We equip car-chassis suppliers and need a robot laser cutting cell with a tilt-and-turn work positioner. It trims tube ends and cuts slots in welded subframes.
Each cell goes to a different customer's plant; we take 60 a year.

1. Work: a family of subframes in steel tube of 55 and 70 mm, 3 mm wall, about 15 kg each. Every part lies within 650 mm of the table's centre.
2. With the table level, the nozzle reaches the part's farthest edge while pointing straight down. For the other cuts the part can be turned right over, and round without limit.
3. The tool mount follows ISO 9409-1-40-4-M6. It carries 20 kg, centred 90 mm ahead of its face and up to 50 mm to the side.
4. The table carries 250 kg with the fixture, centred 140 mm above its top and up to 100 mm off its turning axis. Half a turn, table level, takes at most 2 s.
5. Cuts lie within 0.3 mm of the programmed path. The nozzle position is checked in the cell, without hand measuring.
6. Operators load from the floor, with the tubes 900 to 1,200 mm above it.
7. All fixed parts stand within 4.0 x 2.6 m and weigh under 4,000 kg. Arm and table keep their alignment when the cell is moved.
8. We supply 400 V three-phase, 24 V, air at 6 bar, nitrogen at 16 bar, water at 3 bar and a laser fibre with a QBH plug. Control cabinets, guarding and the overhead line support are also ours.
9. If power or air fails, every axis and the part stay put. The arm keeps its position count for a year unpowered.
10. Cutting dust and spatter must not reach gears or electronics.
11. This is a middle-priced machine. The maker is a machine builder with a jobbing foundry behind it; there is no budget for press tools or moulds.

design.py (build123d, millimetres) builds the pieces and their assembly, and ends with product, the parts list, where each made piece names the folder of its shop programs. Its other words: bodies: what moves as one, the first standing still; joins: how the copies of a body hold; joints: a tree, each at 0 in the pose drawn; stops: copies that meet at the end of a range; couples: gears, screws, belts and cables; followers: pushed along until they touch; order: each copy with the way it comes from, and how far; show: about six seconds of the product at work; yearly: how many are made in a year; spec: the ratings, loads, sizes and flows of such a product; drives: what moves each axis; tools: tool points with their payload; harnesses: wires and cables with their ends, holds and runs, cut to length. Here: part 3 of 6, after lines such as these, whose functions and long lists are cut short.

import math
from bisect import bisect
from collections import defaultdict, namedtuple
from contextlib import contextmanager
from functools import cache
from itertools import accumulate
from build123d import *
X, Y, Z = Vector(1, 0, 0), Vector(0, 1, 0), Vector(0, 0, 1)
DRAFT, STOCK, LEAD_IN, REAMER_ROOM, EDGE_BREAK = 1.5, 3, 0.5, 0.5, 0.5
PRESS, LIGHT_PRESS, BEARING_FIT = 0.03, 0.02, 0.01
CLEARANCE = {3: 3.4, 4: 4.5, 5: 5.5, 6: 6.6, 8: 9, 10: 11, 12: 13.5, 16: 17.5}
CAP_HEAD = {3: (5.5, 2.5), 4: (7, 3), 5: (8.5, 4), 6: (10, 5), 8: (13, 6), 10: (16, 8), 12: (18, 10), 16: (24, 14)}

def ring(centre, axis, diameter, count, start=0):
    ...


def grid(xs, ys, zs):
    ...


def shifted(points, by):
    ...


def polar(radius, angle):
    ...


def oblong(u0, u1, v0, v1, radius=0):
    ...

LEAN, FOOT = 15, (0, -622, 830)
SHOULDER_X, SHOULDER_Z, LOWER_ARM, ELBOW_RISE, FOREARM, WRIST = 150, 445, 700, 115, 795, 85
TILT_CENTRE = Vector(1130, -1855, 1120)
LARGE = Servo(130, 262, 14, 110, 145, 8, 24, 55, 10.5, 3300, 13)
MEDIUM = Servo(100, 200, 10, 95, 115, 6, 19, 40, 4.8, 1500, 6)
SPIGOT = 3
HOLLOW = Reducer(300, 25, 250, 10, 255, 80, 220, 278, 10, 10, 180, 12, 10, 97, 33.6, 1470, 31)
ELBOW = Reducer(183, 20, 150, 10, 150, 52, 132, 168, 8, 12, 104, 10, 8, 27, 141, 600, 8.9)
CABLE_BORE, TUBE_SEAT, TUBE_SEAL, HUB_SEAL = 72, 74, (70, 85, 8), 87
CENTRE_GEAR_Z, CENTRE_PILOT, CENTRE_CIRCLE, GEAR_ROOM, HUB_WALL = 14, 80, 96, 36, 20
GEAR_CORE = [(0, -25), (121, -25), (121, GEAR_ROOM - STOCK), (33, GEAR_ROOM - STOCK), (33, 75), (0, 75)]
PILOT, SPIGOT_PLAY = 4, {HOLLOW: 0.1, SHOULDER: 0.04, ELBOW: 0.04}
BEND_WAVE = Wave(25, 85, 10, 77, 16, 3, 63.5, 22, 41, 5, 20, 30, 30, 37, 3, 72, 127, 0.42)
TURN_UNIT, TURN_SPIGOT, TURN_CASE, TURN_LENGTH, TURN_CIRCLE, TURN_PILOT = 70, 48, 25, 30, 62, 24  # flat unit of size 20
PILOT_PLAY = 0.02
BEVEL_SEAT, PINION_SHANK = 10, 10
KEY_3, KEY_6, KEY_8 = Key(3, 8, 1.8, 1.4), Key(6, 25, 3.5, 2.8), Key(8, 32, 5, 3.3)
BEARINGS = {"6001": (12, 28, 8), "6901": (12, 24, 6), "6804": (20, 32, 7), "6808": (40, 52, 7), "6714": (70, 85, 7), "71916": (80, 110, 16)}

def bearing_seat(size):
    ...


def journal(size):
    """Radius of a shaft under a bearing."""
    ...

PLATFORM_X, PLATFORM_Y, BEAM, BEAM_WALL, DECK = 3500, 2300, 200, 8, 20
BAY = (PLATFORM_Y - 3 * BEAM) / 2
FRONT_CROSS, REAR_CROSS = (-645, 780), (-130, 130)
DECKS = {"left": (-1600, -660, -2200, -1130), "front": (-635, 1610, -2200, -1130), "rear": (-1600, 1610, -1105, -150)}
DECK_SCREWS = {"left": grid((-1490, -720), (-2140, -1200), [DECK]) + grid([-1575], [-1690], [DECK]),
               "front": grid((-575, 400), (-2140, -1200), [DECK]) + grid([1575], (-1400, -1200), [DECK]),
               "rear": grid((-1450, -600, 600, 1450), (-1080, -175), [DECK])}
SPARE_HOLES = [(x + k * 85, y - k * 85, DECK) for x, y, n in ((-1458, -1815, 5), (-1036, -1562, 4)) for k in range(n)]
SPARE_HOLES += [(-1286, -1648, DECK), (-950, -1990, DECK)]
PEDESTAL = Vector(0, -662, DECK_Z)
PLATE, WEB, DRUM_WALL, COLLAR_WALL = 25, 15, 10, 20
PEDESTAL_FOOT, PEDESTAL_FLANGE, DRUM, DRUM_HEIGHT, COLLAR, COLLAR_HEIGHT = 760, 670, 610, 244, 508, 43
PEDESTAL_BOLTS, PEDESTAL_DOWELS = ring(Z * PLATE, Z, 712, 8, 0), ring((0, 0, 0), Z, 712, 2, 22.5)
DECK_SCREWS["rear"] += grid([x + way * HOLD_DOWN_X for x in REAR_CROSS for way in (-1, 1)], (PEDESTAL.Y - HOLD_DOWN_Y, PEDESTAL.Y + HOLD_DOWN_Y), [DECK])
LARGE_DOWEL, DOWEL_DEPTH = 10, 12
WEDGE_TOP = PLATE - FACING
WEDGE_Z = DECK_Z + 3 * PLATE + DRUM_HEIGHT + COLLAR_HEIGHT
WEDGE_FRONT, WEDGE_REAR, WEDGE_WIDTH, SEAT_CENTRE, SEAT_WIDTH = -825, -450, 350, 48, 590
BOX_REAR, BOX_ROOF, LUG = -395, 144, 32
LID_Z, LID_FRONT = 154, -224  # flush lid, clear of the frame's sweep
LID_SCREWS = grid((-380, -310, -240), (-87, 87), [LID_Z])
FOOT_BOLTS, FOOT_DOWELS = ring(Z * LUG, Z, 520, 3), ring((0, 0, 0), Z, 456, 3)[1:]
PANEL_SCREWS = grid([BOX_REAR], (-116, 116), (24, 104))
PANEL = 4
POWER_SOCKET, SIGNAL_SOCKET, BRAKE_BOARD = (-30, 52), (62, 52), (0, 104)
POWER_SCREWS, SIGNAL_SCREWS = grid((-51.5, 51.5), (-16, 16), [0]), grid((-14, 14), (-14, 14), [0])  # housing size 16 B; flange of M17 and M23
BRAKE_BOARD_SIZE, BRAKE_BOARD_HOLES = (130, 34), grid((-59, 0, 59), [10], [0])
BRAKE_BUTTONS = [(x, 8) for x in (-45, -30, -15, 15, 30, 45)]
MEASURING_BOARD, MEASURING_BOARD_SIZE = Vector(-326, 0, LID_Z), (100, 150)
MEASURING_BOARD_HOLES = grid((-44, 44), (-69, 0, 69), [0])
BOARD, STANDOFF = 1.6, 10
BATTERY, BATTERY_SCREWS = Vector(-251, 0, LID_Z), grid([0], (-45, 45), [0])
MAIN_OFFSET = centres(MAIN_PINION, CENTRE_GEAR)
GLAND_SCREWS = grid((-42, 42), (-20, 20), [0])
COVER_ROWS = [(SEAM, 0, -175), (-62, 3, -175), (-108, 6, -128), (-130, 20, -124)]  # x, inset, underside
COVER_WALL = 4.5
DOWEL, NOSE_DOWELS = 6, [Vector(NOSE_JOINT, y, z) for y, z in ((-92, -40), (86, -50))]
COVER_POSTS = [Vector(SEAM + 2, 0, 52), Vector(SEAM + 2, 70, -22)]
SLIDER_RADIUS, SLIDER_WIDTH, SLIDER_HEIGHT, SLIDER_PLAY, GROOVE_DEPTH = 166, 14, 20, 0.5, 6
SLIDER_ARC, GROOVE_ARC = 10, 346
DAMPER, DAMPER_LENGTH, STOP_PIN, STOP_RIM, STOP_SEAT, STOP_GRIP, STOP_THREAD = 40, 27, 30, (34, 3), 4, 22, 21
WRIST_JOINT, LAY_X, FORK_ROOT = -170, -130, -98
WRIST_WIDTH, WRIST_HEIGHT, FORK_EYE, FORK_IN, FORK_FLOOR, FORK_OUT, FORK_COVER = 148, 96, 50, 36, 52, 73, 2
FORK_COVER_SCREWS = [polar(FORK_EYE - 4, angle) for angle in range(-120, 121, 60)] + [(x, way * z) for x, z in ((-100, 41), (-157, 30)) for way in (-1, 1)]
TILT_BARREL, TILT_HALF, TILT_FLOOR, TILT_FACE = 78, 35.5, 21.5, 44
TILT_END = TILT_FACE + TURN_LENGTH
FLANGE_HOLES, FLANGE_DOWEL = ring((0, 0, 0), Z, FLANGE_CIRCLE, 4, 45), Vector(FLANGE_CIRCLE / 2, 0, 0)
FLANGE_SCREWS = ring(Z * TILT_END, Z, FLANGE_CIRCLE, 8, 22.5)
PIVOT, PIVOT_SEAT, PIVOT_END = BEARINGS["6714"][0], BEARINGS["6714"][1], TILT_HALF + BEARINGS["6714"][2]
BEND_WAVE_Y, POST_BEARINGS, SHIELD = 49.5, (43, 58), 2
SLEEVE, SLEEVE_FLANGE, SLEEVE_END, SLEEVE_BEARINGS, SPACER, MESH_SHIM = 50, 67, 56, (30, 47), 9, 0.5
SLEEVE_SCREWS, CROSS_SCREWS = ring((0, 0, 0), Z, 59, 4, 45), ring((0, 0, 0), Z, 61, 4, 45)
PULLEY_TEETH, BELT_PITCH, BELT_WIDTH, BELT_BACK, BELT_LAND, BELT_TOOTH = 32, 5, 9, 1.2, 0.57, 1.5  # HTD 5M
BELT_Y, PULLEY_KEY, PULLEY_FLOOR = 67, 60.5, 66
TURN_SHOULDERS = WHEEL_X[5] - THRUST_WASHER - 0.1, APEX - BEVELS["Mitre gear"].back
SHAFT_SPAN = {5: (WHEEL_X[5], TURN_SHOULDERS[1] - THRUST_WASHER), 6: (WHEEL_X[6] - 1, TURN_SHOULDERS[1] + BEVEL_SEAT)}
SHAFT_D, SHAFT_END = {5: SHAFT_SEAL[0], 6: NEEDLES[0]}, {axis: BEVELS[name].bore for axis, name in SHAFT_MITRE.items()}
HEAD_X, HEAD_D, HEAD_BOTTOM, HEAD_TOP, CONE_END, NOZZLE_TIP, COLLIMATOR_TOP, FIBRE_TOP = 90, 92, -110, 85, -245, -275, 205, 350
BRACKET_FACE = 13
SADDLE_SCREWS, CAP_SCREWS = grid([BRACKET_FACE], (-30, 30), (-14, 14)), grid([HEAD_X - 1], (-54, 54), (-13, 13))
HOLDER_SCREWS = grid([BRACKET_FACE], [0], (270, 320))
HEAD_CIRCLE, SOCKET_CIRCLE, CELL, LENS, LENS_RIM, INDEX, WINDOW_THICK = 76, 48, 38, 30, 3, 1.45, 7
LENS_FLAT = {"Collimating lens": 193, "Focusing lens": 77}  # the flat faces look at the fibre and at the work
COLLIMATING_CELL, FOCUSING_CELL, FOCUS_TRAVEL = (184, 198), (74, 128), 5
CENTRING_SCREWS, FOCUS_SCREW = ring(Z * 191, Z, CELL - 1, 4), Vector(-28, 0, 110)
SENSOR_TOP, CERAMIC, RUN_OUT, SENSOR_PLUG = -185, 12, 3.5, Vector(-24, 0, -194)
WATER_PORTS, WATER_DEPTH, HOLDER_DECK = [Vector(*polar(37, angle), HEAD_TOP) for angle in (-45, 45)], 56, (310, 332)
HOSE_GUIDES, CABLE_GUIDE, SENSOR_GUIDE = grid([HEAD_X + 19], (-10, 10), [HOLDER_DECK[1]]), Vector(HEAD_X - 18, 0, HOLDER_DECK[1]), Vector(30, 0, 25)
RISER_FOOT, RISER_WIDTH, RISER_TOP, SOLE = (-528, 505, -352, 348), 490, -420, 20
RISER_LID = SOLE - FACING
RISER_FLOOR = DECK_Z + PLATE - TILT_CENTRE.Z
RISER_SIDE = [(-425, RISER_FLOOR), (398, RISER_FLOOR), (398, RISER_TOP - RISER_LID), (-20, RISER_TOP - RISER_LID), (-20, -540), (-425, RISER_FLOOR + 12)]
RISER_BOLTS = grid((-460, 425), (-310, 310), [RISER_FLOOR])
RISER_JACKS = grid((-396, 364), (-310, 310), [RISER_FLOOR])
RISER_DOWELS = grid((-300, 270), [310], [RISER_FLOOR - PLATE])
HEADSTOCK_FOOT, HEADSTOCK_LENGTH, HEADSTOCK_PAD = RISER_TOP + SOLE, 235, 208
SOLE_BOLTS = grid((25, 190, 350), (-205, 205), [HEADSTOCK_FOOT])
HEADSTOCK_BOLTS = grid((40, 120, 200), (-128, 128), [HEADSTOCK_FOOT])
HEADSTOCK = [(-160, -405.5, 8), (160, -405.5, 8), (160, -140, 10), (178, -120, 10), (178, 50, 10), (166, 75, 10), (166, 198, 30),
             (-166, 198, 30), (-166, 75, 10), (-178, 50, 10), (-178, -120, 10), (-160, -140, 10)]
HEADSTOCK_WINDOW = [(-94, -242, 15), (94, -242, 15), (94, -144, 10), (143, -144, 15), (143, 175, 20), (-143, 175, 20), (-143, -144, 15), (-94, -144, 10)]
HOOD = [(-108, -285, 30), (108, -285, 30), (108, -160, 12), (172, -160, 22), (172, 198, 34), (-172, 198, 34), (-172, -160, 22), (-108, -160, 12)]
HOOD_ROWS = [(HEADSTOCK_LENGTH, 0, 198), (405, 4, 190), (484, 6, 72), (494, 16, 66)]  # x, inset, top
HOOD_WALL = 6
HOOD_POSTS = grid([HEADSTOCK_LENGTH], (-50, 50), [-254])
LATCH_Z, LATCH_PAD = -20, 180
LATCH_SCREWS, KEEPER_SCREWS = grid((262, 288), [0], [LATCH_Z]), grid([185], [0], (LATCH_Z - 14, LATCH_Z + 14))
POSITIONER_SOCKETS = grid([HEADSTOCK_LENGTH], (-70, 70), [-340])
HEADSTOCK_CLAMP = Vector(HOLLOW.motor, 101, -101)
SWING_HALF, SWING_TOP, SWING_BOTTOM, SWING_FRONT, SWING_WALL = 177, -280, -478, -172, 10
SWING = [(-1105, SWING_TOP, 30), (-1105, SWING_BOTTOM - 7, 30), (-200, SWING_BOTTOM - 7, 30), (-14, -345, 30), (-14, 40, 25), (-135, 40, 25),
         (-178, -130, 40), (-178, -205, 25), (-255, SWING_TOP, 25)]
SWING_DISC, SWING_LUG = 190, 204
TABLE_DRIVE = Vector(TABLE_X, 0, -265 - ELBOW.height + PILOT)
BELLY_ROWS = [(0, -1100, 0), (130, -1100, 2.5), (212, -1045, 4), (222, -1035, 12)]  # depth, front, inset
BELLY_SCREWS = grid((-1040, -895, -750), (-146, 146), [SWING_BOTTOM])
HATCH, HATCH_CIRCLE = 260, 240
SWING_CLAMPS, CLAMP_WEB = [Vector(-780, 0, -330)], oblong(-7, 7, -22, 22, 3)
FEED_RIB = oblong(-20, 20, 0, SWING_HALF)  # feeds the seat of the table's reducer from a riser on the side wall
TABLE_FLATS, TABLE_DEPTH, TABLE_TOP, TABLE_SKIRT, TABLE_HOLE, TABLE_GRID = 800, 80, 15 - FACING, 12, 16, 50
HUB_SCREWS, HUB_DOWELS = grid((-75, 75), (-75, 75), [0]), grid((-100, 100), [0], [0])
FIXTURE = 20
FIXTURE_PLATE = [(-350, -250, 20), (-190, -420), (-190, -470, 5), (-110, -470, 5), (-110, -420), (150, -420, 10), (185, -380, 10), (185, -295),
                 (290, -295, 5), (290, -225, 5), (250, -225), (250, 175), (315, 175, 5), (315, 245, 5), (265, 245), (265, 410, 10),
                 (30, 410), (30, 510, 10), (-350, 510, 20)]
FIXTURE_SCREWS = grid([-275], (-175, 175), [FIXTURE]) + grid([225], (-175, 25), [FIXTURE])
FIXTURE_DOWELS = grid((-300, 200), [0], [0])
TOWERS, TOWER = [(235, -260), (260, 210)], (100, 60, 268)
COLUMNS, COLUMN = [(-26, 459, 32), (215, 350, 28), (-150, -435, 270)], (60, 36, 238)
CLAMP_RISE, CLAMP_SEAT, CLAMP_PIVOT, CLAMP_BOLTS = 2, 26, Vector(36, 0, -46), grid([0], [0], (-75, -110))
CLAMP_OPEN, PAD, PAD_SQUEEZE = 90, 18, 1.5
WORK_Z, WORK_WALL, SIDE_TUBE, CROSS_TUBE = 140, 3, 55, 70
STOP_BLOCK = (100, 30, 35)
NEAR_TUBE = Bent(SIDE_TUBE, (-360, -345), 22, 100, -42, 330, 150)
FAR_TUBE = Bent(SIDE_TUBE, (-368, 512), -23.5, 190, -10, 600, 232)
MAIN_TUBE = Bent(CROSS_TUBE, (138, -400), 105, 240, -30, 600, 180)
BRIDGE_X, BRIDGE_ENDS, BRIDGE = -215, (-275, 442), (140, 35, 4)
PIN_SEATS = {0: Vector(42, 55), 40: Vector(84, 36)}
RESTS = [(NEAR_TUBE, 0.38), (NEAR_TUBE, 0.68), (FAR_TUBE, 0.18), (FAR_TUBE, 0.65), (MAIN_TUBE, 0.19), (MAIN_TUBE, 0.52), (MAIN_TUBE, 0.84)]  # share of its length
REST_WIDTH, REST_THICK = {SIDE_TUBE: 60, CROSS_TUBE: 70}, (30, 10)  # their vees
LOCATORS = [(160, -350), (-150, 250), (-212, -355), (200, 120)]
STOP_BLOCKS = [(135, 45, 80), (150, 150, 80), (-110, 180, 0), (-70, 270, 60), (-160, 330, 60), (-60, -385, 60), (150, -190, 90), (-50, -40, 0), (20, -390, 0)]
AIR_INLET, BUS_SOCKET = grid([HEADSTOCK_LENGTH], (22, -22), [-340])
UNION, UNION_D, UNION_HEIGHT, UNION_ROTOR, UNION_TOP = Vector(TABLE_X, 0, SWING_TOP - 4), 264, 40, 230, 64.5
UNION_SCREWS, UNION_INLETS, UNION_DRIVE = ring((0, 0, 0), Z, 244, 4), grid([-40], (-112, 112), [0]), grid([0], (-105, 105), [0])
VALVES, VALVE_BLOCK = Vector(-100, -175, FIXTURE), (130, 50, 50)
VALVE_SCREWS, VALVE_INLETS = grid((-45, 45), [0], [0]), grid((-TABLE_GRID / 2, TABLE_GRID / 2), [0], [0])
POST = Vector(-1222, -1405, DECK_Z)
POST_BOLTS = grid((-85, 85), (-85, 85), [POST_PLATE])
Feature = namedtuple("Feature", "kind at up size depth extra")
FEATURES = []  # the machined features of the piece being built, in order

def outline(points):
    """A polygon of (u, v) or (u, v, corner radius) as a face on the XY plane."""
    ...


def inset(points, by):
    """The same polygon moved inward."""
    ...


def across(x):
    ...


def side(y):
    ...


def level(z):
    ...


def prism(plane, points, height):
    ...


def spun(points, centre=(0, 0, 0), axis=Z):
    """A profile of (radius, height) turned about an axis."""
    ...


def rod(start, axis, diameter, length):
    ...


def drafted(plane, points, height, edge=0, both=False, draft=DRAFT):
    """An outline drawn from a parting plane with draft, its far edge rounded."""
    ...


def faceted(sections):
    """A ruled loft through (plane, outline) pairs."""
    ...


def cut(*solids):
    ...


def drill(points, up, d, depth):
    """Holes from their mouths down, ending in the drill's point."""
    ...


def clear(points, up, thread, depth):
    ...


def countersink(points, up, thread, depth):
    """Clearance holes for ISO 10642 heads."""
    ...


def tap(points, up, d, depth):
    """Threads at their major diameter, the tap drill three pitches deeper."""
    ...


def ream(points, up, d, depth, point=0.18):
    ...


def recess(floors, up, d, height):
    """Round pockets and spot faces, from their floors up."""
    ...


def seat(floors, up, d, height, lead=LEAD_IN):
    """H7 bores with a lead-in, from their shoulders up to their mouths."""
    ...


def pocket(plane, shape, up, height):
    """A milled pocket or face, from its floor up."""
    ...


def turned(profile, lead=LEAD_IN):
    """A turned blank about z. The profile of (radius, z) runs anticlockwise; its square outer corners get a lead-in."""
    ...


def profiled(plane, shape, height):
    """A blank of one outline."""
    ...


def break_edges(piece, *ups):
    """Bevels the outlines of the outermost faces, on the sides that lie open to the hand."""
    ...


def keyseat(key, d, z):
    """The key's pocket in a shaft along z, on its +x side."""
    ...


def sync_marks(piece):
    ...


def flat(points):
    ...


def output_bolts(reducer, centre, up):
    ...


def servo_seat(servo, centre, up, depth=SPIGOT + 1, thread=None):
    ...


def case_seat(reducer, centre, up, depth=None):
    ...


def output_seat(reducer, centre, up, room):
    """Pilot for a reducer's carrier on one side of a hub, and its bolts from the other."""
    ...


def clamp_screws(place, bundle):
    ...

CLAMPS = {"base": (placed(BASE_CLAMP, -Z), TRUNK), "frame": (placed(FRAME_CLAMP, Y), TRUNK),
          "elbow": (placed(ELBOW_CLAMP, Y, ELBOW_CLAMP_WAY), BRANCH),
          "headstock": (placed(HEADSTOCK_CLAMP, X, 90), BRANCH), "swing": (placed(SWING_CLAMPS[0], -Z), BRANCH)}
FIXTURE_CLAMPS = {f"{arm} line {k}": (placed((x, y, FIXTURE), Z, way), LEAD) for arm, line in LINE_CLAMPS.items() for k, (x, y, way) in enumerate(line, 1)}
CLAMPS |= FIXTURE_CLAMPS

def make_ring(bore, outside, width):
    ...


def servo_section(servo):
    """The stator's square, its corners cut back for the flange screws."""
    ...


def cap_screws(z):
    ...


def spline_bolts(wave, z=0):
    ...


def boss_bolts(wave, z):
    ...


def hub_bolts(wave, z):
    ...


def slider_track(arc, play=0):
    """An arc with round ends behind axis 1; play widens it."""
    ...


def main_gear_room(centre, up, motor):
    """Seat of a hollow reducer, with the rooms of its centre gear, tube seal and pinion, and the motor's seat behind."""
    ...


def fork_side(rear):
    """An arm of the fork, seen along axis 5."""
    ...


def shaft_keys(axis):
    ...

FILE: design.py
def make_turn_shaft():
    (start, end), (rear, front), r, body = SHAFT_SPAN[6], TURN_SHOULDERS, (SHAFT_END[6] + LIGHT_PRESS) / 2, SHAFT_D[6] / 2
    with BuildPart() as shaft:
        turned([(0, start), (r, start), (r, rear), (body, rear), (body, front), (r, front), (r, end), (0, end)], 0.35)
        for z in shaft_keys(6):
            keyseat(KEY_3, SHAFT_END[6], z)
    return shaft.part


def make_bearing_spacer():
    with BuildPart() as spacer:
        turned([(6.1, 0), (7.5, 0), (7.5, SPACER), (6.1, SPACER)], 0)
    return spacer.part


def pulley_shaft_keys(bevel):
    return (KEY_3, bevel.bore, bevel.back - BEVEL_SEAT / 2), (KEY_3, BEARINGS["6001"][0], PULLEY_KEY)


def make_pulley_shaft(bevel):
    """A bevel gear sits before its collar; behind it an end screw clamps two bearings, their spacer and the pulley."""
    stub, r, start, end = (bevel.bore + LIGHT_PRESS) / 2, journal("6001"), bevel.back - BEVEL_SEAT, PULLEY_FLOOR - 0.5
    with BuildPart() as shaft:
        turned([(0, start), (stub, start), (stub, bevel.back), (8, bevel.back), (8, SLEEVE_BEARINGS[0]), (r, SLEEVE_BEARINGS[0]), (r, end), (0, end)], 0.3)
        tap([Z * end], Z, 5, 10)
        for key in pulley_shaft_keys(bevel):
            keyseat(*key)
    return shaft.part


def twin_seats(size, places, start, end):
    """Bore for two bearings on either side of a rib, as (radius, z) from its far end back."""
    r, rib = bearing_seat(size) / 2, places[0] + BEARINGS[size][2]
    return [(r, end), (r, places[1]), (r - 1.5, places[1]), (r - 1.5, rib), (r, rib), (r, start)]


def make_lay_sleeve():
    r, start, face = (SLEEVE - PILOT_PLAY) / 2, SLEEVE_BEARINGS[0], FORK_FLOOR + MESH_SHIM
    with BuildPart() as sleeve:
        turned([(r, start), (r, face), (SLEEVE_FLANGE / 2, face), (SLEEVE_FLANGE / 2, SLEEVE_END)] + twin_seats("6001", SLEEVE_BEARINGS, start, SLEEVE_END))
        clear(shifted(SLEEVE_SCREWS, Z * SLEEVE_END), Z, 4, SLEEVE_END - face)
    return sleeve.part


def make_cross_sleeve():
    """The tilt housing's second pivot, with the bearings of the cross shaft inside."""
    r, start = journal("6714"), TILT_FLOOR + MESH_SHIM
    with BuildPart() as sleeve:
        turned([(r, start), (r, PIVOT_END), (20, PIVOT_END), (20, SLEEVE_END)] + twin_seats("6001", SLEEVE_BEARINGS, start, SLEEVE_END))
        clear(shifted(CROSS_SCREWS, Z * start), -Z, 4, PIVOT_END - start)
    return sleeve.part


def make_mesh_shim(bore, holes):
    """Laminated, and peeled until its bevel pair runs with the least play."""
    with BuildPart() as shim:
        add(make_ring(bore, SLEEVE_FLANGE + 1, MESH_SHIM))
        cut(*[rod(p, Z, CLEARANCE[4], MESH_SHIM) for p in holes])
    return shim.part


def make_trunnion():
    """The tilt housing's first pivot, a cup round the flexspline."""
    r, cup, bore, floor = journal("6714"), 33, BEND_WAVE.bore / 2 - LIGHT_PRESS, BEND_WAVE_Y - BEND_WAVE.depth
    with BuildPart() as trunnion:
        turned([(r, TILT_FLOOR), (r, PIVOT_END), (cup, PIVOT_END), (cup, floor), (bore, floor), (bore, TILT_FLOOR + 1.5), (10.8, TILT_FLOOR + 1.5), (10.8, TILT_FLOOR)])
        clear(boss_bolts(BEND_WAVE, TILT_FLOOR), -Z, 6, floor - TILT_FLOOR)
    return trunnion.part


def make_wave_post():
    """Pressed through the trunnion up to its head: centres the flexspline and carries the bearings of the wave generator."""
    r, pilot, end = journal("6901"), (BEND_WAVE.bore - PILOT_PLAY) / 2, POST_BEARINGS[1] + BEARINGS["6901"][2] - 0.5
    neck = BEND_WAVE_Y - BEND_WAVE.depth + PILOT
    with BuildPart() as post:
        turned([(0, TILT_FLOOR), (10.7, TILT_FLOOR), (10.7, TILT_FLOOR + 1.5), (pilot, TILT_FLOOR + 1.5), (pilot, neck), (7.5, neck), (7.5, POST_BEARINGS[0]),
                (r, POST_BEARINGS[0]), (r, end), (0, end)], 0.3)
        tap([Z * end], Z, 5, 10)
    return post.part


def make_wave_hub():
    r, start, end, face = (BEND_WAVE.hub - PILOT_PLAY) / 2, POST_BEARINGS[0], POST_BEARINGS[1] + BEARINGS["6901"][2], BEND_WAVE_Y + BEND_WAVE.width
    pulley = BELT_Y - BELT_WIDTH / 2 - 0.5
    with BuildPart() as hub:
        turned([(r, start), (r, face), (25, face), (25, pulley), (r, pulley), (r, end)] + twin_seats("6901", POST_BEARINGS, start, end), 0.3)
        clear(hub_bolts(BEND_WAVE, pulley), Z, 3, pulley - face)
    return hub.part


def make_grease_shield():
    """Keeps the grease of the axis 5 reducer off the belt."""
    with BuildPart() as shield:
        add(make_ring(50.8, BEND_WAVE.outside - 0.3, SHIELD))
        countersink(spline_bolts(BEND_WAVE, SHIELD), Z, BEND_WAVE.bolt, SHIELD)
    return shield.part


def make_tool_flange():
    """ISO 9409-1-40-4-M6 face, screwed to the output of the axis 6 reducer."""
    pilot, heads = (TURN_PILOT - PILOT_PLAY) / 2, shifted(FLANGE_SCREWS, Z * 6)
    with BuildPart() as flange:
        turned([(0, TILT_END - SPIGOT), (pilot, TILT_END - SPIGOT), (pilot, TILT_END), (24.98, TILT_END), (24.98, WRIST), (12.5, WRIST), (12.5, WRIST - 6), (0, WRIST - 6)], 0.3)
        tap(shifted(FLANGE_HOLES, Z * WRIST), Z, 6, 14)
        ream([FLANGE_DOWEL + Z * WRIST], Z, DOWEL, 7)
        recess(heads, Z, 7.5, WRIST - heads[0].Z)
        clear(heads, Z, 4, 6)
        sync_marks("Tool flange")
    return flange.part


# ================================================================ end stops
def make_stop_pin():
    """Its foot stands in a seat, which takes the blow; its rim keeps the damper on, and is the solid stop behind it."""
    r, rim, top = (STOP_PIN - PILOT_PLAY) / 2, STOP_RIM[0] / 2, DAMPER_LENGTH + STOP_RIM[1]
    bore, well, floor = CLEARANCE[12] / 2, CAP_HEAD[12][0] / 2 + 1, STOP_GRIP - STOP_SEAT
    with BuildPart() as pin:
        turned([(bore, -STOP_SEAT), (r, -STOP_SEAT), (r, DAMPER_LENGTH), (rim, DAMPER_LENGTH), (rim, top), (well, top), (well, floor), (bore, floor)])
    return pin.part


def make_stop_slider():
    plan = slider_track(SLIDER_ARC)
    with BuildPart() as slider:
        profiled(Plane.XY, plan, SLIDER_HEIGHT)
    return slider.part


# ================================================================ covers and cable fittings of the arm
@cache
def make_cable_tube():
    """Guards the cables in a hollow reducer; its seal track passes the press seat freely, and a cone leads it into the lip."""
    length, foot, track = HUB_WALL + HOLLOW.height + 58, TUBE_SEAT / 2 + PRESS, TUBE_SEAL[0] / 2
    with BuildPart() as tube:
        turned([(34, -3), (41, -3), (41, 0), (foot, 0), (foot, HUB_WALL - 1), (track, HUB_WALL - 1), (track, length - 5.5), (track - 2, length),
                (32, length), (31, length - 3), (31, 1)])
    return tube.part


@cache
def make_motor_cap():
    with BuildPart() as cap:
        profiled(Plane.XY, servo_section(LARGE), 34)
        recess([Z * 29], -Z, 96, 29)
        recess(cap_screws(8), Z, 10, 26)
        clear(cap_screws(8), Z, 5, 8)
    return cap.part


@cache
def make_fork_cover():
    with BuildPart() as cover:
        extrude(outline(fork_side(WRIST_JOINT + 0.5)), FORK_COVER)
        countersink(shifted(FORK_COVER_SCREWS, Z * FORK_COVER), Z, 3, FORK_COVER)
    return cover.part


@cache
def make_gland_plate():
    with BuildPart() as plate:
        with BuildSketch():
            RectangleRounded(108, 70, 10)
            Circle(16, mode=Mode.SUBTRACT)
            with Locations(*flat(GLAND_SCREWS)):
                Circle(CLEARANCE[6] / 2, mode=Mode.SUBTRACT)
        extrude(amount=4)
    return plate.part


@cache
def make_cable_clamp(bundle):
    r = bundle / 2
    with BuildPart() as clamp:
        add(prism(across(-7), [(-r - 11, 0), (-r, 0), (-r, bundle, r - 0.1), (r, bundle, r - 0.1), (r, 0), (r + 11, 0), (r + 11, 10), (r + 1.5, 10),
                               (r + 1.5, bundle + 8, 5), (-r - 1.5, bundle + 8, 5), (-r - 1.5, 10), (-r - 11, 10)], 14))
        cut(*[rod(p, Z, CLEARANCE[5], 10) for p in clamp_screws(Pos(), bundle)])
    return clamp.part


POST_LENGTH = COVER_POSTS[0].X - COVER_ROWS[-1][0] - COVER_WALL
HOOD_POST_LENGTH = HOOD_ROWS[-1][0] - HEADSTOCK_LENGTH - HOOD_WALL


@cache
def make_cover_post(length):
    """Hexagon spacer with an M6 stud and an M6 hole"""
    with BuildPart() as post:
        with BuildSketch():
            RegularPolygon(6.5, 6, major_radius=False)
        extrude(amount=length)
        add(rod((0, 0, 0), -Z, 6, 10))
        cut(rod(Z * length, -Z, 6, 16))
    return post.part

def make_connector_plate():
    """Drawn as seen from inside the base; a foil seals the button holes and is left out"""
    with BuildPart() as plate:
        with BuildSketch():
            add(outline([(-130, 10, 6), (130, 10, 6), (130, 112, 6), (96, 148, 6), (-96, 148, 6), (-130, 112, 6)]))
            with Locations(POWER_SOCKET):
                RectangleRounded(83, 35, 3, mode=Mode.SUBTRACT)
            with Locations(SIGNAL_SOCKET):
                Circle(9, mode=Mode.SUBTRACT)
            with Locations(*[(p.Y, p.Z) for p in PANEL_SCREWS]):
                Circle(CLEARANCE[6] / 2, mode=Mode.SUBTRACT)
            with Locations(BRAKE_BOARD), Locations(*BRAKE_BUTTONS):
                Circle(5, mode=Mode.SUBTRACT)
        extrude(amount=PANEL)
        tap(shifted(POWER_SCREWS, Vector(*POWER_SOCKET, PANEL)) + shifted(SIGNAL_SCREWS, Vector(*SIGNAL_SOCKET, PANEL)), Z, 4, PANEL + 2)
        tap(shifted(BRAKE_BOARD_HOLES, Vector(*BRAKE_BOARD, PANEL)), Z, 3, PANEL + 2)
    return plate.part


def make_base_lid():
    """Carries the measuring board and its battery, which lift out with it"""
    with BuildPart() as lid:
        extrude(outline(oblong(BOX_REAR, LID_FRONT, -96, 96, 4)), PANEL)
        countersink(on_plate(LID_SCREWS, PANEL), Z, 4, PANEL)
        tap(on_plate(shifted(MEASURING_BOARD_HOLES, MEASURING_BOARD) + shifted(BATTERY_SCREWS, BATTERY), PANEL), Z, 3, PANEL + 2)
    return lid.part


def bare_board(size, holes):
    with BuildPart() as board:
        with BuildSketch():
            Rectangle(*size)
            with Locations(*flat(holes)):
                Circle(1.6, mode=Mode.SUBTRACT)
        extrude(amount=BOARD)
    return board.part


def make_measuring_board():
    return bare_board(MEASURING_BOARD_SIZE, MEASURING_BOARD_HOLES)


def make_brake_board():
    return bare_board(BRAKE_BOARD_SIZE, BRAKE_BOARD_HOLES)


# ================================================================ laser head
def make_head_bracket():
    holes = [Vector(0, p.X, p.Y) for p in FLANGE_HOLES]
    with BuildPart() as bracket:
        profiled(across(-3), [(-45, -42, 12), (45, -42, 12), (45, 250, 20), (34, 275, 20), (34, 372, 6), (-34, 372, 6), (-34, 275, 20), (-45, 250, 20)], BRACKET_FACE + 3)
        seat([(0, 0, 0)], -X, 50, 3)
        ream([(0, FLANGE_DOWEL.X, 0)], -X, DOWEL, BRACKET_FACE + 1)
        clear(holes, -X, 6, 6)
        recess(shifted(holes, X * 4), X, 11, BRACKET_FACE - 4)
        tap(SADDLE_SCREWS, X, 6, BRACKET_FACE + 5)
        clear(HOLDER_SCREWS, X, 6, BRACKET_FACE + 3)
        break_edges(bracket, -X, X)
    return bracket.part


def collar_half(points):
    with BuildSketch() as plan:
        add(outline(points))
        with Locations((HEAD_X, 0)):
            Circle(HEAD_D / 2, mode=Mode.SUBTRACT)
    return plan.face()


def make_head_saddle():
    plan = collar_half([(BRACKET_FACE, -42), (45, -42, 15), (70, -61, 8), (HEAD_X - 1, -61), (HEAD_X - 1, 61), (70, 61, 8), (45, 42, 15), (BRACKET_FACE, 42)])
    with BuildPart() as saddle:
        profiled(level(-25), plan, 50)
        recess(shifted(SADDLE_SCREWS, X * 28), X, 11, 30)
        clear(SADDLE_SCREWS, -X, 6, 28)
        tap(CAP_SCREWS, X, 6, 12)
        drill([SENSOR_GUIDE], Z, 5, 51)
    return saddle.part


def make_head_strap():
    x = HEAD_X + 1
    plan = collar_half([(x, -61), (x + 30, -61, 3), (x + 30, -44, 7), (x + 54, -24, 30), (x + 54, 24, 30), (x + 30, 44, 7), (x + 30, 61, 3), (x, 61)])
    with BuildPart() as strap:
        profiled(level(-25), plan, 50)
        clear(shifted(CAP_SCREWS, X * 2), -X, 6, 30)
    return strap.part


def make_head_body():
    r, window = HEAD_D / 2, HEAD_BOTTOM + 5 + WINDOW_THICK
    with BuildPart() as head:
        turned([(CELL / 2, HEAD_BOTTOM), (r - 3, HEAD_BOTTOM), (r, HEAD_BOTTOM + 6), (r, HEAD_TOP), (22, HEAD_TOP), (22, FOCUSING_CELL[0] - FOCUS_TRAVEL - 1),
                (16, FOCUSING_CELL[0] - FOCUS_TRAVEL - 1), (16, window), (CELL / 2, window)])
        tap(ring(Z * HEAD_TOP, Z, HEAD_CIRCLE, 4), Z, 4, 10)
        tap(ring(Z * HEAD_BOTTOM, Z, HEAD_CIRCLE, 4, 45), -Z, 4, 10)
        drill(WATER_PORTS, Z, 5, WATER_DEPTH + 2)
        tap(WATER_PORTS, Z, 6, 8)
        recess([WATER_PLUG], -Y, 9, 12)
        drill([WATER_PLUG], -Y, 5, WATER_PORTS[1].Y - WATER_PLUG.Y)
    return head.part


def make_collimator():
    spigot, step = 22 - 0.03, COLLIMATING_CELL[0]
    with BuildPart() as tube:
        turned([(CELL / 2, HEAD_TOP - 5), (spigot, HEAD_TOP - 5), (spigot, HEAD_TOP), (44, HEAD_TOP), (44, HEAD_TOP + 5), (31, HEAD_TOP + 5), (31, HEAD_TOP + 60),
                (29, HEAD_TOP + 62), (29, COLLIMATOR_TOP), (CELL / 2, COLLIMATOR_TOP), (CELL / 2, step), (16.5, step),
                (16.5, FOCUSING_CELL[1] + FOCUS_TRAVEL + 1), (CELL / 2, FOCUSING_CELL[1] + FOCUS_TRAVEL + 1)])
        clear(ring(Z * HEAD_TOP, Z, HEAD_CIRCLE, 4), -Z, 4, 5)
        drill(WATER_PORTS, -Z, 11, 6)
        tap(ring(Z * COLLIMATOR_TOP, Z, SOCKET_CIRCLE, 4, 45), Z, 4, 10)
        for point in CENTRING_SCREWS:
            out = Vector(point.X, point.Y).normalized()
            tap([point + out * 10.5], out, 4, 12)
        z = FOCUS_SCREW.Z
        pocket(across(FOCUS_SCREW.X), oblong(-30, 30, z - 11, z + 11), -X, 4)
        pocket(across(-17), oblong(-2.6, 2.6, z - FOCUS_TRAVEL - 2.6, z + FOCUS_TRAVEL + 2.6, 2.6), -X, 11)
    return tube.part


def make_collimating_cell():
    """Four screws shift it across the beam, to centre the focus in the nozzle."""
    (low, high), r, ledge = COLLIMATING_CELL, CELL / 2 - 0.5, LENS_FLAT["Collimating lens"]
    with BuildPart() as cell:
        turned([(LENS / 2, low), (r, low), (r, high), (13.5, high), (13.5, ledge), (LENS / 2, ledge)], 0.3)
    return cell.part


def make_focusing_cell():
    """Slides in the collimator to set the focus, is clamped by a screw through a slot, and keeps that slot covered."""
    (low, high), r, ledge = FOCUSING_CELL, CELL / 2 - 0.02, LENS_FLAT["Focusing lens"]
    with BuildPart() as cell:
        turned([(13.5, low), (r, low), (r, high), (LENS / 2, high), (LENS / 2, ledge), (13.5, ledge)], 0.3)
        tap([(-r, 0, FOCUS_SCREW.Z)], -X, 4, 6)
    return cell.part


GAS_PORT, WATER_PLUG = Vector(0, 29, HEAD_BOTTOM - 22), Vector(WATER_PORTS[0].X, -34, HEAD_TOP - WATER_DEPTH)


def make_sensor_cone():
    """Its spigot stops 0.2 short of the window, which only the O-ring presses."""
    spigot = CELL / 2 - 0.03
    with BuildPart() as cone:
        turned([(7, SENSOR_TOP), (21, SENSOR_TOP), (31, HEAD_BOTTOM - 50), (31, HEAD_BOTTOM - 5), (43, HEAD_BOTTOM - 5), (43, HEAD_BOTTOM),
                (spigot, HEAD_BOTTOM), (spigot, HEAD_BOTTOM + 4), (spigot - LEAD_IN, HEAD_BOTTOM + 4.8), (16, HEAD_BOTTOM + 4.8), (16, HEAD_BOTTOM + 3.8),
                (14, HEAD_BOTTOM + 3.8), (14, HEAD_BOTTOM - 40), (7, HEAD_BOTTOM - 40)], 0)
        tap([Z * SENSOR_TOP], -Z, 16, 16)
        clear(ring(Z * HEAD_BOTTOM, Z, HEAD_CIRCLE, 4, 45), Z, 4, 5)
        recess([GAS_PORT], Y, 18, 4)
        tap([GAS_PORT], Y, 8, 18)
    return cone.part


def make_nozzle():
    with BuildPart() as nozzle:
        turned([(1, NOZZLE_TIP), (2.5, NOZZLE_TIP), (9, CONE_END - 8), (9, CONE_END), (6, CONE_END), (6, CONE_END + 10), (5, CONE_END + 11),
                (3, CONE_END + 11), (3, NOZZLE_TIP + 10), (1, NOZZLE_TIP + 10)], 0)
    return nozzle.part


def make_fibre_holder():
    """Its slot is open to one side, so that it goes round a fibre that is already plugged in."""
    x, slot, (low, high) = BRACKET_FACE, 10.25, HOLDER_DECK
    with BuildPart() as holder:
        profiled(side(18), [(x, 225), (x + 12, 225), (x + 50, low, 12), (HEAD_X + 25, low, 3), (HEAD_X + 25, high, 3), (x + 35, high, 11), (x + 35, 372, 3), (x, 372)], 36)
        pocket(side(slot), oblong(HEAD_X - slot, HEAD_X + slot, low - 15, high + 15, 9), -Y, 18 + slot)
        drill(HOSE_GUIDES, Z, 6.2, high - low + 1)
        drill([CABLE_GUIDE], Z, 5, high - low + 1)
        tap(HOLDER_SCREWS, -X, 6, 14)
    return holder.part


# ================================================================ platform
def box_section(size, wall, length, mitred=False):
    """Square hollow section along x, about its middle."""
    with BuildPart() as beam:
        with BuildSketch(Plane.YZ):
            RectangleRounded(size, size, 2 * wall)
            RectangleRounded(size - 2 * wall, size - 2 * wall, wall, mode=Mode.SUBTRACT)
        extrude(amount=length / 2, both=True)
        if mitred:
            half = (length - size) / 2
            add(prism(level(-size), [(-half - size, -size), (half + size, -size), (half - size, size), (size - half, size)], 2 * size), mode=Mode.INTERSECT)
    FEATURES.append(Feature("section", Vector(), X, size, length, (wall, mitred)))
    return beam.part


BEAMS = {"front": (Pos(0, BEAM / 2 - PLATFORM_Y, BEAM / 2), PLATFORM_X, True),
         "rear": (Pos(0, -BEAM / 2, BEAM / 2) * Rot(0, 0, 180), PLATFORM_X, True),
         "left": (Pos((BEAM - PLATFORM_X) / 2, -PLATFORM_Y / 2, BEAM / 2) * Rot(0, 0, -90), PLATFORM_Y, True),
         "right": (Pos((PLATFORM_X - BEAM) / 2, -PLATFORM_Y / 2, BEAM / 2) * Rot(0, 0, 90), PLATFORM_Y, True),
         "middle": (Pos(0, -PLATFORM_Y / 2, BEAM / 2), PLATFORM_X - 2 * BEAM, False),
         "pedestal": (Pos(REAR_CROSS[0], -BEAM - BAY / 2, BEAM / 2) * Rot(0, 0, 90), BAY, False)}


def make_beam(which):
    place, length, mitred = BEAMS[which]
    section = box_section(BEAM, BEAM_WALL, length, mitred)
    screws = [(place.inverse() * Pos(p.X, p.Y, BEAM)).position for points in DECK_SCREWS.values() for p in points]
    with BuildPart() as beam:
        add(section)
        tap([p for p in screws if abs(p.Y) < BEAM / 2 and abs(p.X) < length / 2 - mitred * (p.Y + BEAM / 2)], Z, 8, BEAM_WALL + 3)
    return beam.part


@cache
def make_cross_beam():
    return box_section(BEAM, BEAM_WALL, BAY)


def make_deck(which):
    with BuildPart() as deck:
        extrude(outline(oblong(*DECKS[which], 50)), DECK)
        break_edges(deck, Z)
        countersink(DECK_SCREWS[which], Z, 8, DECK)
        bolts, thread = {"left": (shifted(POST_BOLTS, POST), 10), "front": (shifted(RISER_BOLTS, TILT_CENTRE), 16), "rear": (shifted(PEDESTAL_BOLTS, PEDESTAL), 16)}[which]
        tap([(p.X, p.Y, DECK) for p in bolts], Z, thread, DECK + 4)
        if which == "left":
            tap(SPARE_HOLES, Z, 16, DECK + 4)
        else:
            pins = shifted(RISER_DOWELS, TILT_CENTRE) if which == "front" else shifted(PEDESTAL_DOWELS, PEDESTAL)
            ream(on_plate(pins, DECK), Z, LARGE_DOWEL, DOWEL_DEPTH)
    return deck.part


# ================================================================ pedestal and wedge
def flat_plate(points, thickness):
    with BuildPart() as plate:
        extrude(outline(points), thickness)
    return plate.part


def dressed(plate):
    with BuildPart() as piece:
        add(plate)
        break_edges(piece, Z, -Z)
    return piece.part


def make_pedestal_foot():
    with BuildPart() as foot:
        add(make_ring(DRUM - 120, PEDESTAL_FOOT, PLATE))
        break_edges(foot, Z)
        clear(PEDESTAL_BOLTS, Z, 16, PLATE)
        ream(PEDESTAL_DOWELS, -Z, LARGE_DOWEL, DOWEL_DEPTH + 1)
    return foot.part


def make_pedestal_drum():
    return make_ring(DRUM - 2 * DRUM_WALL, DRUM, DRUM_HEIGHT)


def make_pedestal_flange():
    return dressed(make_ring(COLLAR - 100, PEDESTAL_FLANGE, PLATE))


def make_pedestal_collar():
    return make_ring(COLLAR - 2 * COLLAR_WALL, COLLAR, COLLAR_HEIGHT)


def make_wedge_disc():
    with BuildPart() as disc:
        add(make_ring(120, PEDESTAL_FLANGE, PLATE))
        break_edges(disc, Z, -Z)
        tap(ring(Z * PLATE, Z, 540, 2, 28) + ring(Z * PLATE, Z, 480, 2, 28), Z, 16, PLATE + 4)
    return disc.part


def wedge_height(y):
    return FOOT[2] - WEDGE_TOP / math.cos(math.radians(LEAN)) + (y - FOOT[1]) * math.tan(math.radians(LEAN)) - WEDGE_Z


@cache
def make_wedge_side():
    return dressed(flat_plate([(WEDGE_FRONT, 0), (WEDGE_REAR, 0), (WEDGE_REAR, wedge_height(WEDGE_REAR)), (WEDGE_FRONT, wedge_height(WEDGE_FRONT))], WEB))


def make_wedge_end(y):
    return flat_plate(oblong(WEB - WEDGE_WIDTH / 2, WEDGE_WIDTH / 2 - WEB, 0, wedge_height(y)), WEB)


def make_wedge_top():
    with BuildPart() as top:
        with BuildSketch(), Locations((SEAT_CENTRE, 0)):
            Circle(PEDESTAL_FLANGE / 2)
            Rectangle(PEDESTAL_FLANGE + 10, SEAT_WIDTH, mode=Mode.INTERSECT)
        extrude(amount=WEDGE_TOP)
        break_edges(top, Z, -Z)
        tap(on_plate(FOOT_BOLTS, WEDGE_TOP), Z, 16, WEDGE_TOP + 4)
        ream(on_plate(FOOT_DOWELS, WEDGE_TOP), Z, LARGE_DOWEL, DOWEL_DEPTH)
    return top.part


# ================================================================ riser
def on_plate(points, thickness):
    return [(p.X, p.Y, thickness) for p in points]


def make_riser_foot():
    with BuildPart() as foot:
        extrude(outline(oblong(*RISER_FOOT, 30)), PLATE)
        break_edges(foot, Z)
        clear(on_plate(RISER_BOLTS, PLATE), Z, 16, PLATE)
        tap(on_plate(RISER_JACKS, PLATE), Z, 16, PLATE + 4)
        ream(on_plate(RISER_DOWELS, 0), -Z, LARGE_DOWEL, DOWEL_DEPTH + 1)
    return foot.part


@cache
def make_riser_side():
    return dressed(flat_plate(RISER_SIDE, WEB))


@cache
def make_riser_wall():
    return flat_plate(oblong(WEB - RISER_WIDTH / 2, RISER_WIDTH / 2 - WEB, RISER_FLOOR, RISER_TOP - RISER_LID), WEB)


def riser_lid():
    with BuildSketch() as plan:
        add(outline(oblong(RISER_SIDE[3][0], RISER_SIDE[2][0] + 4, -RISER_WIDTH / 2 - 3, RISER_WIDTH / 2 + 3, 8)))
        with Locations((328, -57)):
            Circle(45, mode=Mode.SUBTRACT)
    return plan.sketch


def make_riser_top():
    plan = riser_lid()
    with BuildPart() as top:
        extrude(plan, RISER_LID)
        break_edges(top, Z, -Z)
        tap(on_plate(SOLE_BOLTS, RISER_LID), Z, 12, RISER_LID + 4)
    return top.part


def make_sole_plate():
    plan = riser_lid()
    with BuildPart() as sole:
        extrude(plan, SOLE)
        break_edges(sole, Z, -Z)
        countersink(on_plate(SOLE_BOLTS, SOLE), Z, 12, SOLE)
        countersink(on_plate(HEADSTOCK_BOLTS, 0), -Z, 12, SOLE)
    return sole.part


# ================================================================ positioner castings
MOTOR_7 = Vector(HOLLOW.motor, 0, -MAIN_OFFSET)


@cache
def headstock_skin():
    rear = across(HEADSTOCK_LENGTH + STOCK)
    with BuildPart() as skin:
        add(drafted(rear, HEADSTOCK, -HEADSTOCK_LENGTH - 2 * STOCK, draft=1))
        for way in (-1, 1):
            add(drafted(rear, oblong(way * 128 - 24, way * 128 + 24, 170, HEADSTOCK_PAD + 5.5), -HEADSTOCK_LENGTH, draft=1))
            add(drafted(rear, oblong(way * 170 - 14, way * 170 + 14, LATCH_Z - 34, LATCH_Z + 34), -72, draft=1))
    return skin.part


@cache
def headstock_room():
    with BuildPart() as room:
        add(prism(across(52), [(-145, -372, 15), (145, -372, 15), (145, -130, 20), (162, -105, 20), (162, 40, 20), (150, 65, 20), (150, 182, 20),
                               (-150, 182, 20), (-150, 65, 20), (-162, 40, 20), (-162, -105, 20), (-145, -130, 20)], HEADSTOCK_LENGTH - 64))
        add(prism(across(14), oblong(-105, 105, -372, -235, 15), 50))
        add(prism(across(200), HEADSTOCK_WINDOW, 55))
        cut(prism(across(40), [(-65, -213, 15), (65, -213, 15), (65, -126, 10), (128, -126, 10), (128, -76, 10), (-65, -76, 15)], HOLLOW.motor + STOCK - 40))
        add(rod(MOTOR_7 + X * 10, -X, 60, HOLLOW.motor - STOCK))
        add(spun(GEAR_CORE, axis=X))
    return room.part


def make_headstock():
    with BuildPart() as headstock:
        add(headstock_skin())
        cut(headstock_room())
        pocket(Plane.YZ, oblong(-210, 210, -435, 240), -X, 6)
        pocket(across(HEADSTOCK_LENGTH), oblong(-210, 210, -435, 240), X, 6)
        pocket(across(MOTOR_7.X), oblong(-72, 68, MOTOR_7.Z - 72, -60, 11), X, 6)
        main_gear_room(Vector(), -X, MOTOR_7)
        recess([HEADSTOCK_CLAMP], X, 44, 6)
        tap(clamp_screws(*CLAMPS["headstock"]), X, 5, 10)
        tap(HOOD_POSTS, X, 6, 14)
        tap([AIR_INLET, BUS_SOCKET], X, 12, 17)
        drill(POSITIONER_SOCKETS, X, 24, 14)
        tap([socket + Vector(0, p.X, p.Y) for socket in POSITIONER_SOCKETS for p in SIGNAL_SCREWS], X, 4, 14)
        pocket(level(HEADSTOCK_FOOT), oblong(-25, 270, -185, 185), -Z, 14)
        tap(HEADSTOCK_BOLTS, -Z, 12, 32)
        pocket(level(HEADSTOCK_PAD), oblong(-25, 260, -185, 185), Z, 8)
        tap(grid((35, 85, 155, 205), (-128, 128), [HEADSTOCK_PAD]), Z, 12, 13)
        for way in (-1, 1):
            pocket(across(164), oblong(*sorted((way * LATCH_PAD, way * 220)), LATCH_Z - 60, LATCH_Z + 60, 11), X, 76)
            tap(shifted(KEEPER_SCREWS, Y * way * LATCH_PAD), Y * way, 5, 10)
        break_edges(headstock, -X, X, Z)
        sync_marks("Headstock")
    return headstock.part


def hood_section(top):
    return [(y, min(z, top), r) for y, z, r in HOOD]


@cache
def hood_skin():
    with BuildPart() as skin:
        add(faceted([(across(x), inset(hood_section(top), by)) for x, by, top in HOOD_ROWS]))
        for way in (-1, 1):
            add(drafted(across(HEADSTOCK_LENGTH), oblong(way * 174 - 10, way * 174 + 10, LATCH_Z - 66, LATCH_Z + 66), 80))
    return skin.part


@cache
def hood_room():
    steps = (-10, -3, -4, -HOOD_WALL)
    return faceted([(across(x + step), inset(hood_section(top), by + HOOD_WALL)) for (x, by, top), step in zip(HOOD_ROWS, steps)])


def make_hood():
    heads = [Vector(HOOD_ROWS[-1][0] - 1, p.Y, p.Z) for p in HOOD_POSTS]
    with BuildPart() as hood:
        add(hood_skin())
        cut(hood_room())
        recess(heads, X, 14, 2)
        clear(heads, X, 6, HOOD_WALL)
        for way in (-1, 1):
            pocket(across(317), oblong(*sorted((way * LATCH_PAD, way * 220)), LATCH_Z - 90, LATCH_Z + 90, 11), -X, 84)
            tap(shifted(LATCH_SCREWS, Y * way * LATCH_PAD), Y * way, 5, 18)
    return hood.part


@cache
def swing_skin():
    with BuildPart() as skin:
        add(spun([(0, -190), (134, -190), (136, -150), (SWING_DISC, -128, 12), (SWING_DISC, 0), (0, 0)], axis=X))
        add(drafted(Plane.XZ, oblong(SWING_FRONT - 7, -11, -300, 300), 220, both=True), mode=Mode.INTERSECT)
        add(drafted(Plane.XZ, SWING, SWING_HALF, 10, both=True))
        add(drafted(Plane.XZ, oblong(-50, -18, SWING_DISC - 10, SWING_LUG), 30, both=True))
    return skin.part


@cache
def swing_room():
    hub = -HOLLOW.height
    with BuildPart() as room:
        half = SWING_HALF - SWING_WALL
        add(prism(side(half), inset(SWING, SWING_WALL + 4), 2 * half))
        add(rod(X * (SWING_FRONT - 20), X, 216, 100))
        cut(rod(X * (hub - HUB_WALL - STOCK), X, 350, 120), rod(TABLE_DRIVE - Z * (ELBOW.motor + STOCK), Z, 215, 100))
        cut(prism(Plane(TABLE_DRIVE - Z * (ELBOW.motor + STOCK)), FEED_RIB, 100))
        cut(prism(Plane(SWING_CLAMPS[0] - Z * STOCK), CLAMP_WEB, 60), prism(level(SWING_BOTTOM - 10), oblong(-1120, -680, -180, 180), 28))
        add(prism(level(SWING_BOTTOM - 25), oblong(-1062, -728, -112, 112, 25), 60))
        add(spun([(0, hub - 30), (31, hub - 30), (31, hub + PILOT + STOCK), (156, hub + PILOT + STOCK), (156, 5), (0, 5)], axis=X))
        add(spun([(0, -40), (44, -40), (44, -9), (71, -9), (71, STOCK), (89, STOCK), (89, 50), (0, 50)], TABLE_DRIVE))
    return room.part


def make_swing_arm():
    hub, motor = X * -HOLLOW.height, TABLE_DRIVE - Z * ELBOW.motor
    with BuildPart() as arm:
        add(swing_skin())
        cut(swing_room())
        recess([hub + X * PILOT], X, HOLLOW.flange + 6, 6)
        output_seat(HOLLOW, hub, X, 6)
        seat([hub + X], -X, TUBE_SEAT, HUB_WALL + 1)
        recess([X * SWING_FRONT], -X, HATCH + 14, 10)
        tap(ring(X * SWING_FRONT, X, HATCH_CIRCLE, 4, 45), -X, 6, 11)
        recess([UNION], Z, UNION_D + 6, 6)
        tap(shifted(UNION_SCREWS, UNION), Z, 6, 13)
        drill(shifted(UNION_INLETS, UNION), Z, 16, 12)
        recess([TABLE_DRIVE], Z, ELBOW.flange + 3, 40)
        case_seat(ELBOW, TABLE_DRIVE, Z)
        pocket(level(SWING_BOTTOM), oblong(-1130, -680, -205, 205), -Z, 16)
        tap(BELLY_SCREWS, -Z, 6, 12)
        recess([motor], -Z, 150, 6)
        servo_seat(MEDIUM, motor, -Z, 16, 10)
        recess(SWING_CLAMPS, -Z, 60, 6)
        tap(clamp_screws(*CLAMPS["swing"]), -Z, 5, 10)
        sync_marks("Swing arm")
    return arm.part


def make_swing_hatch():
    with BuildPart() as hatch:
        with BuildSketch():
            Circle(HATCH / 2)
            with PolarLocations(HATCH_CIRCLE / 2, 4, 45):
                Circle(CLEARANCE[6] / 2, mode=Mode.SUBTRACT)
        extrude(amount=3)
    return hatch.part


def belly_section(front):
    """Round the motor, with a narrower tail for its plug."""
    return [(front, -102, 24), (-872, -102, 18), (-872, -56, 6), (-774, -56, 20), (-774, 56, 20), (-872, 56, 6), (-872, 102, 18), (front, 102, 24)]


@cache
def belly_skin():
    with BuildPart() as skin:
        add(faceted([(level(SWING_BOTTOM - depth), inset(belly_section(front), by)) for depth, front, by in BELLY_ROWS]))
        add(drafted(level(SWING_BOTTOM), oblong(-1103, -695, -160, 160, 30), -8))
    return skin.part


@cache
def belly_room():
    steps = (-10, -2, -2, -COVER_WALL)
    return faceted([(level(SWING_BOTTOM - depth - step), inset(belly_section(front), by + COVER_WALL)) for (depth, front, by), step in zip(BELLY_ROWS, steps)])


def make_belly_cover():
    with BuildPart() as cover:
        add(belly_skin())
        cut(belly_room())
        recess(shifted(BELLY_SCREWS, Z * -7), -Z, 14, 2)
        clear(BELLY_SCREWS, Z, 6, 8)
    return cover.part


# ================================================================ table and fixture
def make_table_hub():
    height, pilot = TABLE_DEPTH - TABLE_TOP - PILOT, ELBOW.carrier / 2
    with BuildPart() as hub:
        turned([(30, 0), (pilot, 0), (pilot, -PILOT), (80, -PILOT), (80, height - 20), (122, height - 20), (122, height), (64, height), (64, HUB_WALL), (30, HUB_WALL)])
        clear(output_bolts(ELBOW, (0, 0, 0), Z), -Z, ELBOW.out_bolt, HUB_WALL)
        tap(on_plate(HUB_SCREWS, height), Z, 10, 23)
        ream(on_plate(HUB_DOWELS, height), Z, LARGE_DOWEL, DOWEL_DEPTH)
        tap(on_plate(UNION_DRIVE, height - 20), -Z, 6, 12)
    return hub.part


def make_table_top():
    steps = [TABLE_GRID * (k + 0.5) for k in range(-8, 8)]
    taken = flat(HUB_SCREWS + FIXTURE_SCREWS)
    holes = [(x, y) for x in steps for y in steps if abs(x) + abs(y) < TABLE_FLATS * 0.66 and max(abs(x), abs(y)) < TABLE_FLATS / 2 - 20 and (x, y) not in taken]
    with BuildPart() as top:
        with BuildSketch():
            RegularPolygon(TABLE_FLATS / 2, 8, major_radius=False, rotation=22.5)
            with Locations(*holes):
                Circle(TABLE_HOLE / 2, mode=Mode.SUBTRACT)
        extrude(amount=TABLE_TOP)
        break_edges(top, Z, -Z)
        countersink(on_plate(HUB_SCREWS, TABLE_TOP), Z, 10, TABLE_TOP)
        tap(on_plate(FIXTURE_SCREWS, TABLE_TOP), Z, 10, TABLE_TOP + 3)
        ream(on_plate(HUB_DOWELS + FIXTURE_DOWELS, TABLE_TOP), Z, LARGE_DOWEL, TABLE_TOP + 1)
        sync_marks("Table top")
    return top.part


@cache
def make_table_skirt():
    length, depth = (TABLE_FLATS - 2 * TABLE_SKIRT) * math.tan(math.pi / 8), TABLE_DEPTH - TABLE_TOP
    with BuildPart() as skirt:
        with BuildSketch():
            Rectangle(length, depth)
            with Locations(*[(k * TABLE_GRID / 2, 13 if k % 2 else -13) for k in range(-5, 6)]):
                Circle(TABLE_HOLE / 2, mode=Mode.SUBTRACT)
        extrude(amount=TABLE_SKIRT)
    return skirt.part


FOOT_SCREWS = grid((-20, 20), [0], [0])


def rest_place(tube, share):
    """Under a tube, with y along it."""
    path = tube_path(tube)
    return Plane((path @ share) - Z * WORK_Z, x_dir=(path % share).cross(Z), z_dir=Z).location


def column_places():
    """Each column stands between its clamp and the work."""
    return [Pos(x, y) * Rot(0, 0, angle) * Pos(-CLAMP_SEAT - COLUMN[1] / 2, 0) * Rot(0, 0, -90) for x, y, angle in COLUMNS]


def fixture_feet():
    """Where the screws of towers, columns, rests, locators and stops come up through the fixture plate."""
    pairs = [Pos(x, y) for x, y in TOWERS] + column_places() + [Pos(x, y) * Rot(0, 0, a) for x, y, a in STOP_BLOCKS] + [rest_place(*rest) for rest in RESTS]
    return [(place * Pos(p)).position for place in pairs for p in FOOT_SCREWS] + shifted(LOCATORS, Vector())


def make_fixture_plate():
    with BuildPart() as plate:
        extrude(outline(FIXTURE_PLATE), FIXTURE)
        break_edges(plate, Z, -Z)
        countersink(FIXTURE_SCREWS, Z, 10, FIXTURE)
        countersink(fixture_feet(), -Z, 8, FIXTURE)
        ream(FIXTURE_DOWELS, -Z, LARGE_DOWEL, DOWEL_DEPTH + 1)
        drill(shifted(VALVE_INLETS, VALVES), Z, TABLE_HOLE, FIXTURE + 1)
        tap(shifted(VALVE_SCREWS, VALVES) + [p for clamp in FIXTURE_CLAMPS.values() for p in clamp_screws(*clamp)], Z, 5, 12)
    return plate.part


def upright(size):
    """A sawn length of flat bar, tapped in its foot."""
    Box(*size, align=(Align.CENTER, Align.CENTER, Align.MIN))
    tap(FOOT_SCREWS, -Z, 8, 18)


@cache
def make_clamp_tower():
    with BuildPart() as tower:
        upright(TOWER)
        tap(shifted(CLAMP_BOLTS, Vector(TOWER[0] / 2, 0, TOWER[2] + CLAMP_RISE)), X, 8, 16)
        drill(grid((-25, 10), [-TOWER[1] / 2], (60, 150)), -Y, 12, TOWER[1] + 1)
    return tower.part


@cache
def make_clamp_column():
    with BuildPart() as column:
        upright(COLUMN)
        tap(shifted(CLAMP_BOLTS, Vector(0, COLUMN[1] / 2, COLUMN[2] + CLAMP_RISE)), Y, 8, 16)
    return column.part


@cache
def make_stop_block():
    with BuildPart() as block:
        upright(STOP_BLOCK)
        tap(grid((-35, 0, 35), [0], [STOP_BLOCK[2]]), Z, 8, 12)
    return block.part


@cache
def make_rest(tube):
    """A 90 degree vee on a narrow land. The seven vees point in different ways, and so fix the work in x, y and turn as well as in height."""
    root, half, (thick, land) = WORK_Z - FIXTURE - tube / math.sqrt(2), REST_WIDTH[tube] / 2, REST_THICK
    top = root + half - 5
    with BuildPart() as rest:
        profiled(side(thick / 2), [(-half, 0), (half, 0), (half, top), (half - 5, top), (0, root, 11), (5 - half, top), (-half, top)], thick)
        for way in (-1, 1):
            pocket(side(way * land / 2), oblong(-half - 25, half + 25, root - 5, top + 25), Y * way, (thick - land) / 2)
        tap(FOOT_SCREWS, -Z, 8, 18)
    return rest.part


@cache
def make_locator():
    with BuildPart() as locator:
        turned([(0, 0), (27, 0), (27, 18), (14, 18), (14, 34), (6, 46), (0, 46)])
        tap([(0, 0, 0)], -Z, 8, 18)
    return locator.part


@cache
def make_clamp_arm(reach, drop, lean=None):
    """Its seat is y = 0 about x = 0; the pad on its finger meets the work, reach away and drop lower. A tail carries a pin cylinder."""
    back, finger = [(26, 0), (26, 28, 5)], PAD - PAD_SQUEEZE - drop
    if lean == 0:
        back = [(30, 0), (95, 40), (95, 150, 4), (75, 150, 4), (75, 55, 5), (20, 55, 5), (20, 28)]
    elif lean:
        tail = [PIN_SEATS[lean] + Vector(p).rotate(Axis.Z, lean) for p in ((-40, -26), (60, -26), (60, 0), (-30, 0))]
        back = [(38, 0), *flat(tail), (30, 28)]
    with BuildPart() as arm:
        extrude(outline([(-reach - 14, finger), (14 - reach, finger), (14 - reach, -20, 10), (34 - reach, 0, 10)] + back + [(-reach - 14, 28, 12)]), PLATE)
        clear(grid((-12, 12), [28], [PLATE / 2]), Y, 8, 28)
        tap([(-reach, finger, PLATE / 2)], -Y, 8, 18)
        if lean is not None:
            tap([PIN_SEATS[lean] + Z * PLATE / 2], Y.rotate(Axis.Z, lean), 12, 17)
    return arm.part

def tube_path(tube):
    """Centre line of a bent tube: a straight, a bend, a straight."""
    start, way = Vector(*tube.start, WORK_Z), Vector(polar(1, tube.heading))
    bend = start + way * tube.first
    centre = bend + Z.cross(way) * math.copysign(tube.radius, tube.angle)
    middle, end = (centre + (bend - centre).rotate(Axis.Z, tube.angle * part) for part in (0.5, 1))
    return Wire([Edge.make_line(start, bend), Edge.make_three_point_arc(bend, middle, end), Edge.make_line(end, end + way.rotate(Axis.Z, tube.angle) * tube.last)])


def make_work_tube(tube):
    path = tube_path(tube)
    with BuildPart() as work:
        with BuildSketch(Plane(path @ 0, z_dir=path % 0)):
            Circle(tube.d / 2)
            Circle(tube.d / 2 - WORK_WALL, mode=Mode.SUBTRACT)
        sweep(path=path)
        if tube is not MAIN_TUBE:
            main, end = tube_path(MAIN_TUBE), int(tube is FAR_TUBE)
            way = (main % end) * (2 * end - 1)
            recess([main @ end - way * 112], way, CROSS_TUBE + 0.2, 112)
    return work.part


def make_work_bridge():
    """Cross member of the subframe: a channel with two lightening holes, coped round the side tubes."""
    (height, flange, wall), (near, far) = BRIDGE, BRIDGE_ENDS
    section = [(0, 0), (flange, 0), (flange, wall), (wall, wall), (wall, height - wall), (flange, height - wall), (flange, height), (0, height)]
    with BuildPart() as bridge:
        add(prism(side(far), [(BRIDGE_X - u, FIXTURE + v) for u, v in section], far - near))
        drill(grid([BRIDGE_X], (-168, 157), [125]), X, 25, wall + 1)
        for tube in (NEAR_TUBE, FAR_TUBE):
            path = tube_path(tube)
            recess([path @ 0.28 - path % 0.28 * 35], path % 0.28, tube.d + 0.2, 70)
    return bridge.part


def make_work_bracket():
    """Arched mount of the subframe."""
    return flat_plate([(-110, 0), (-60, 0), (-60, 55, 45), (60, 55, 45), (60, 0), (110, 0), (110, 105, 85), (-110, 105, 85)], PLATE)
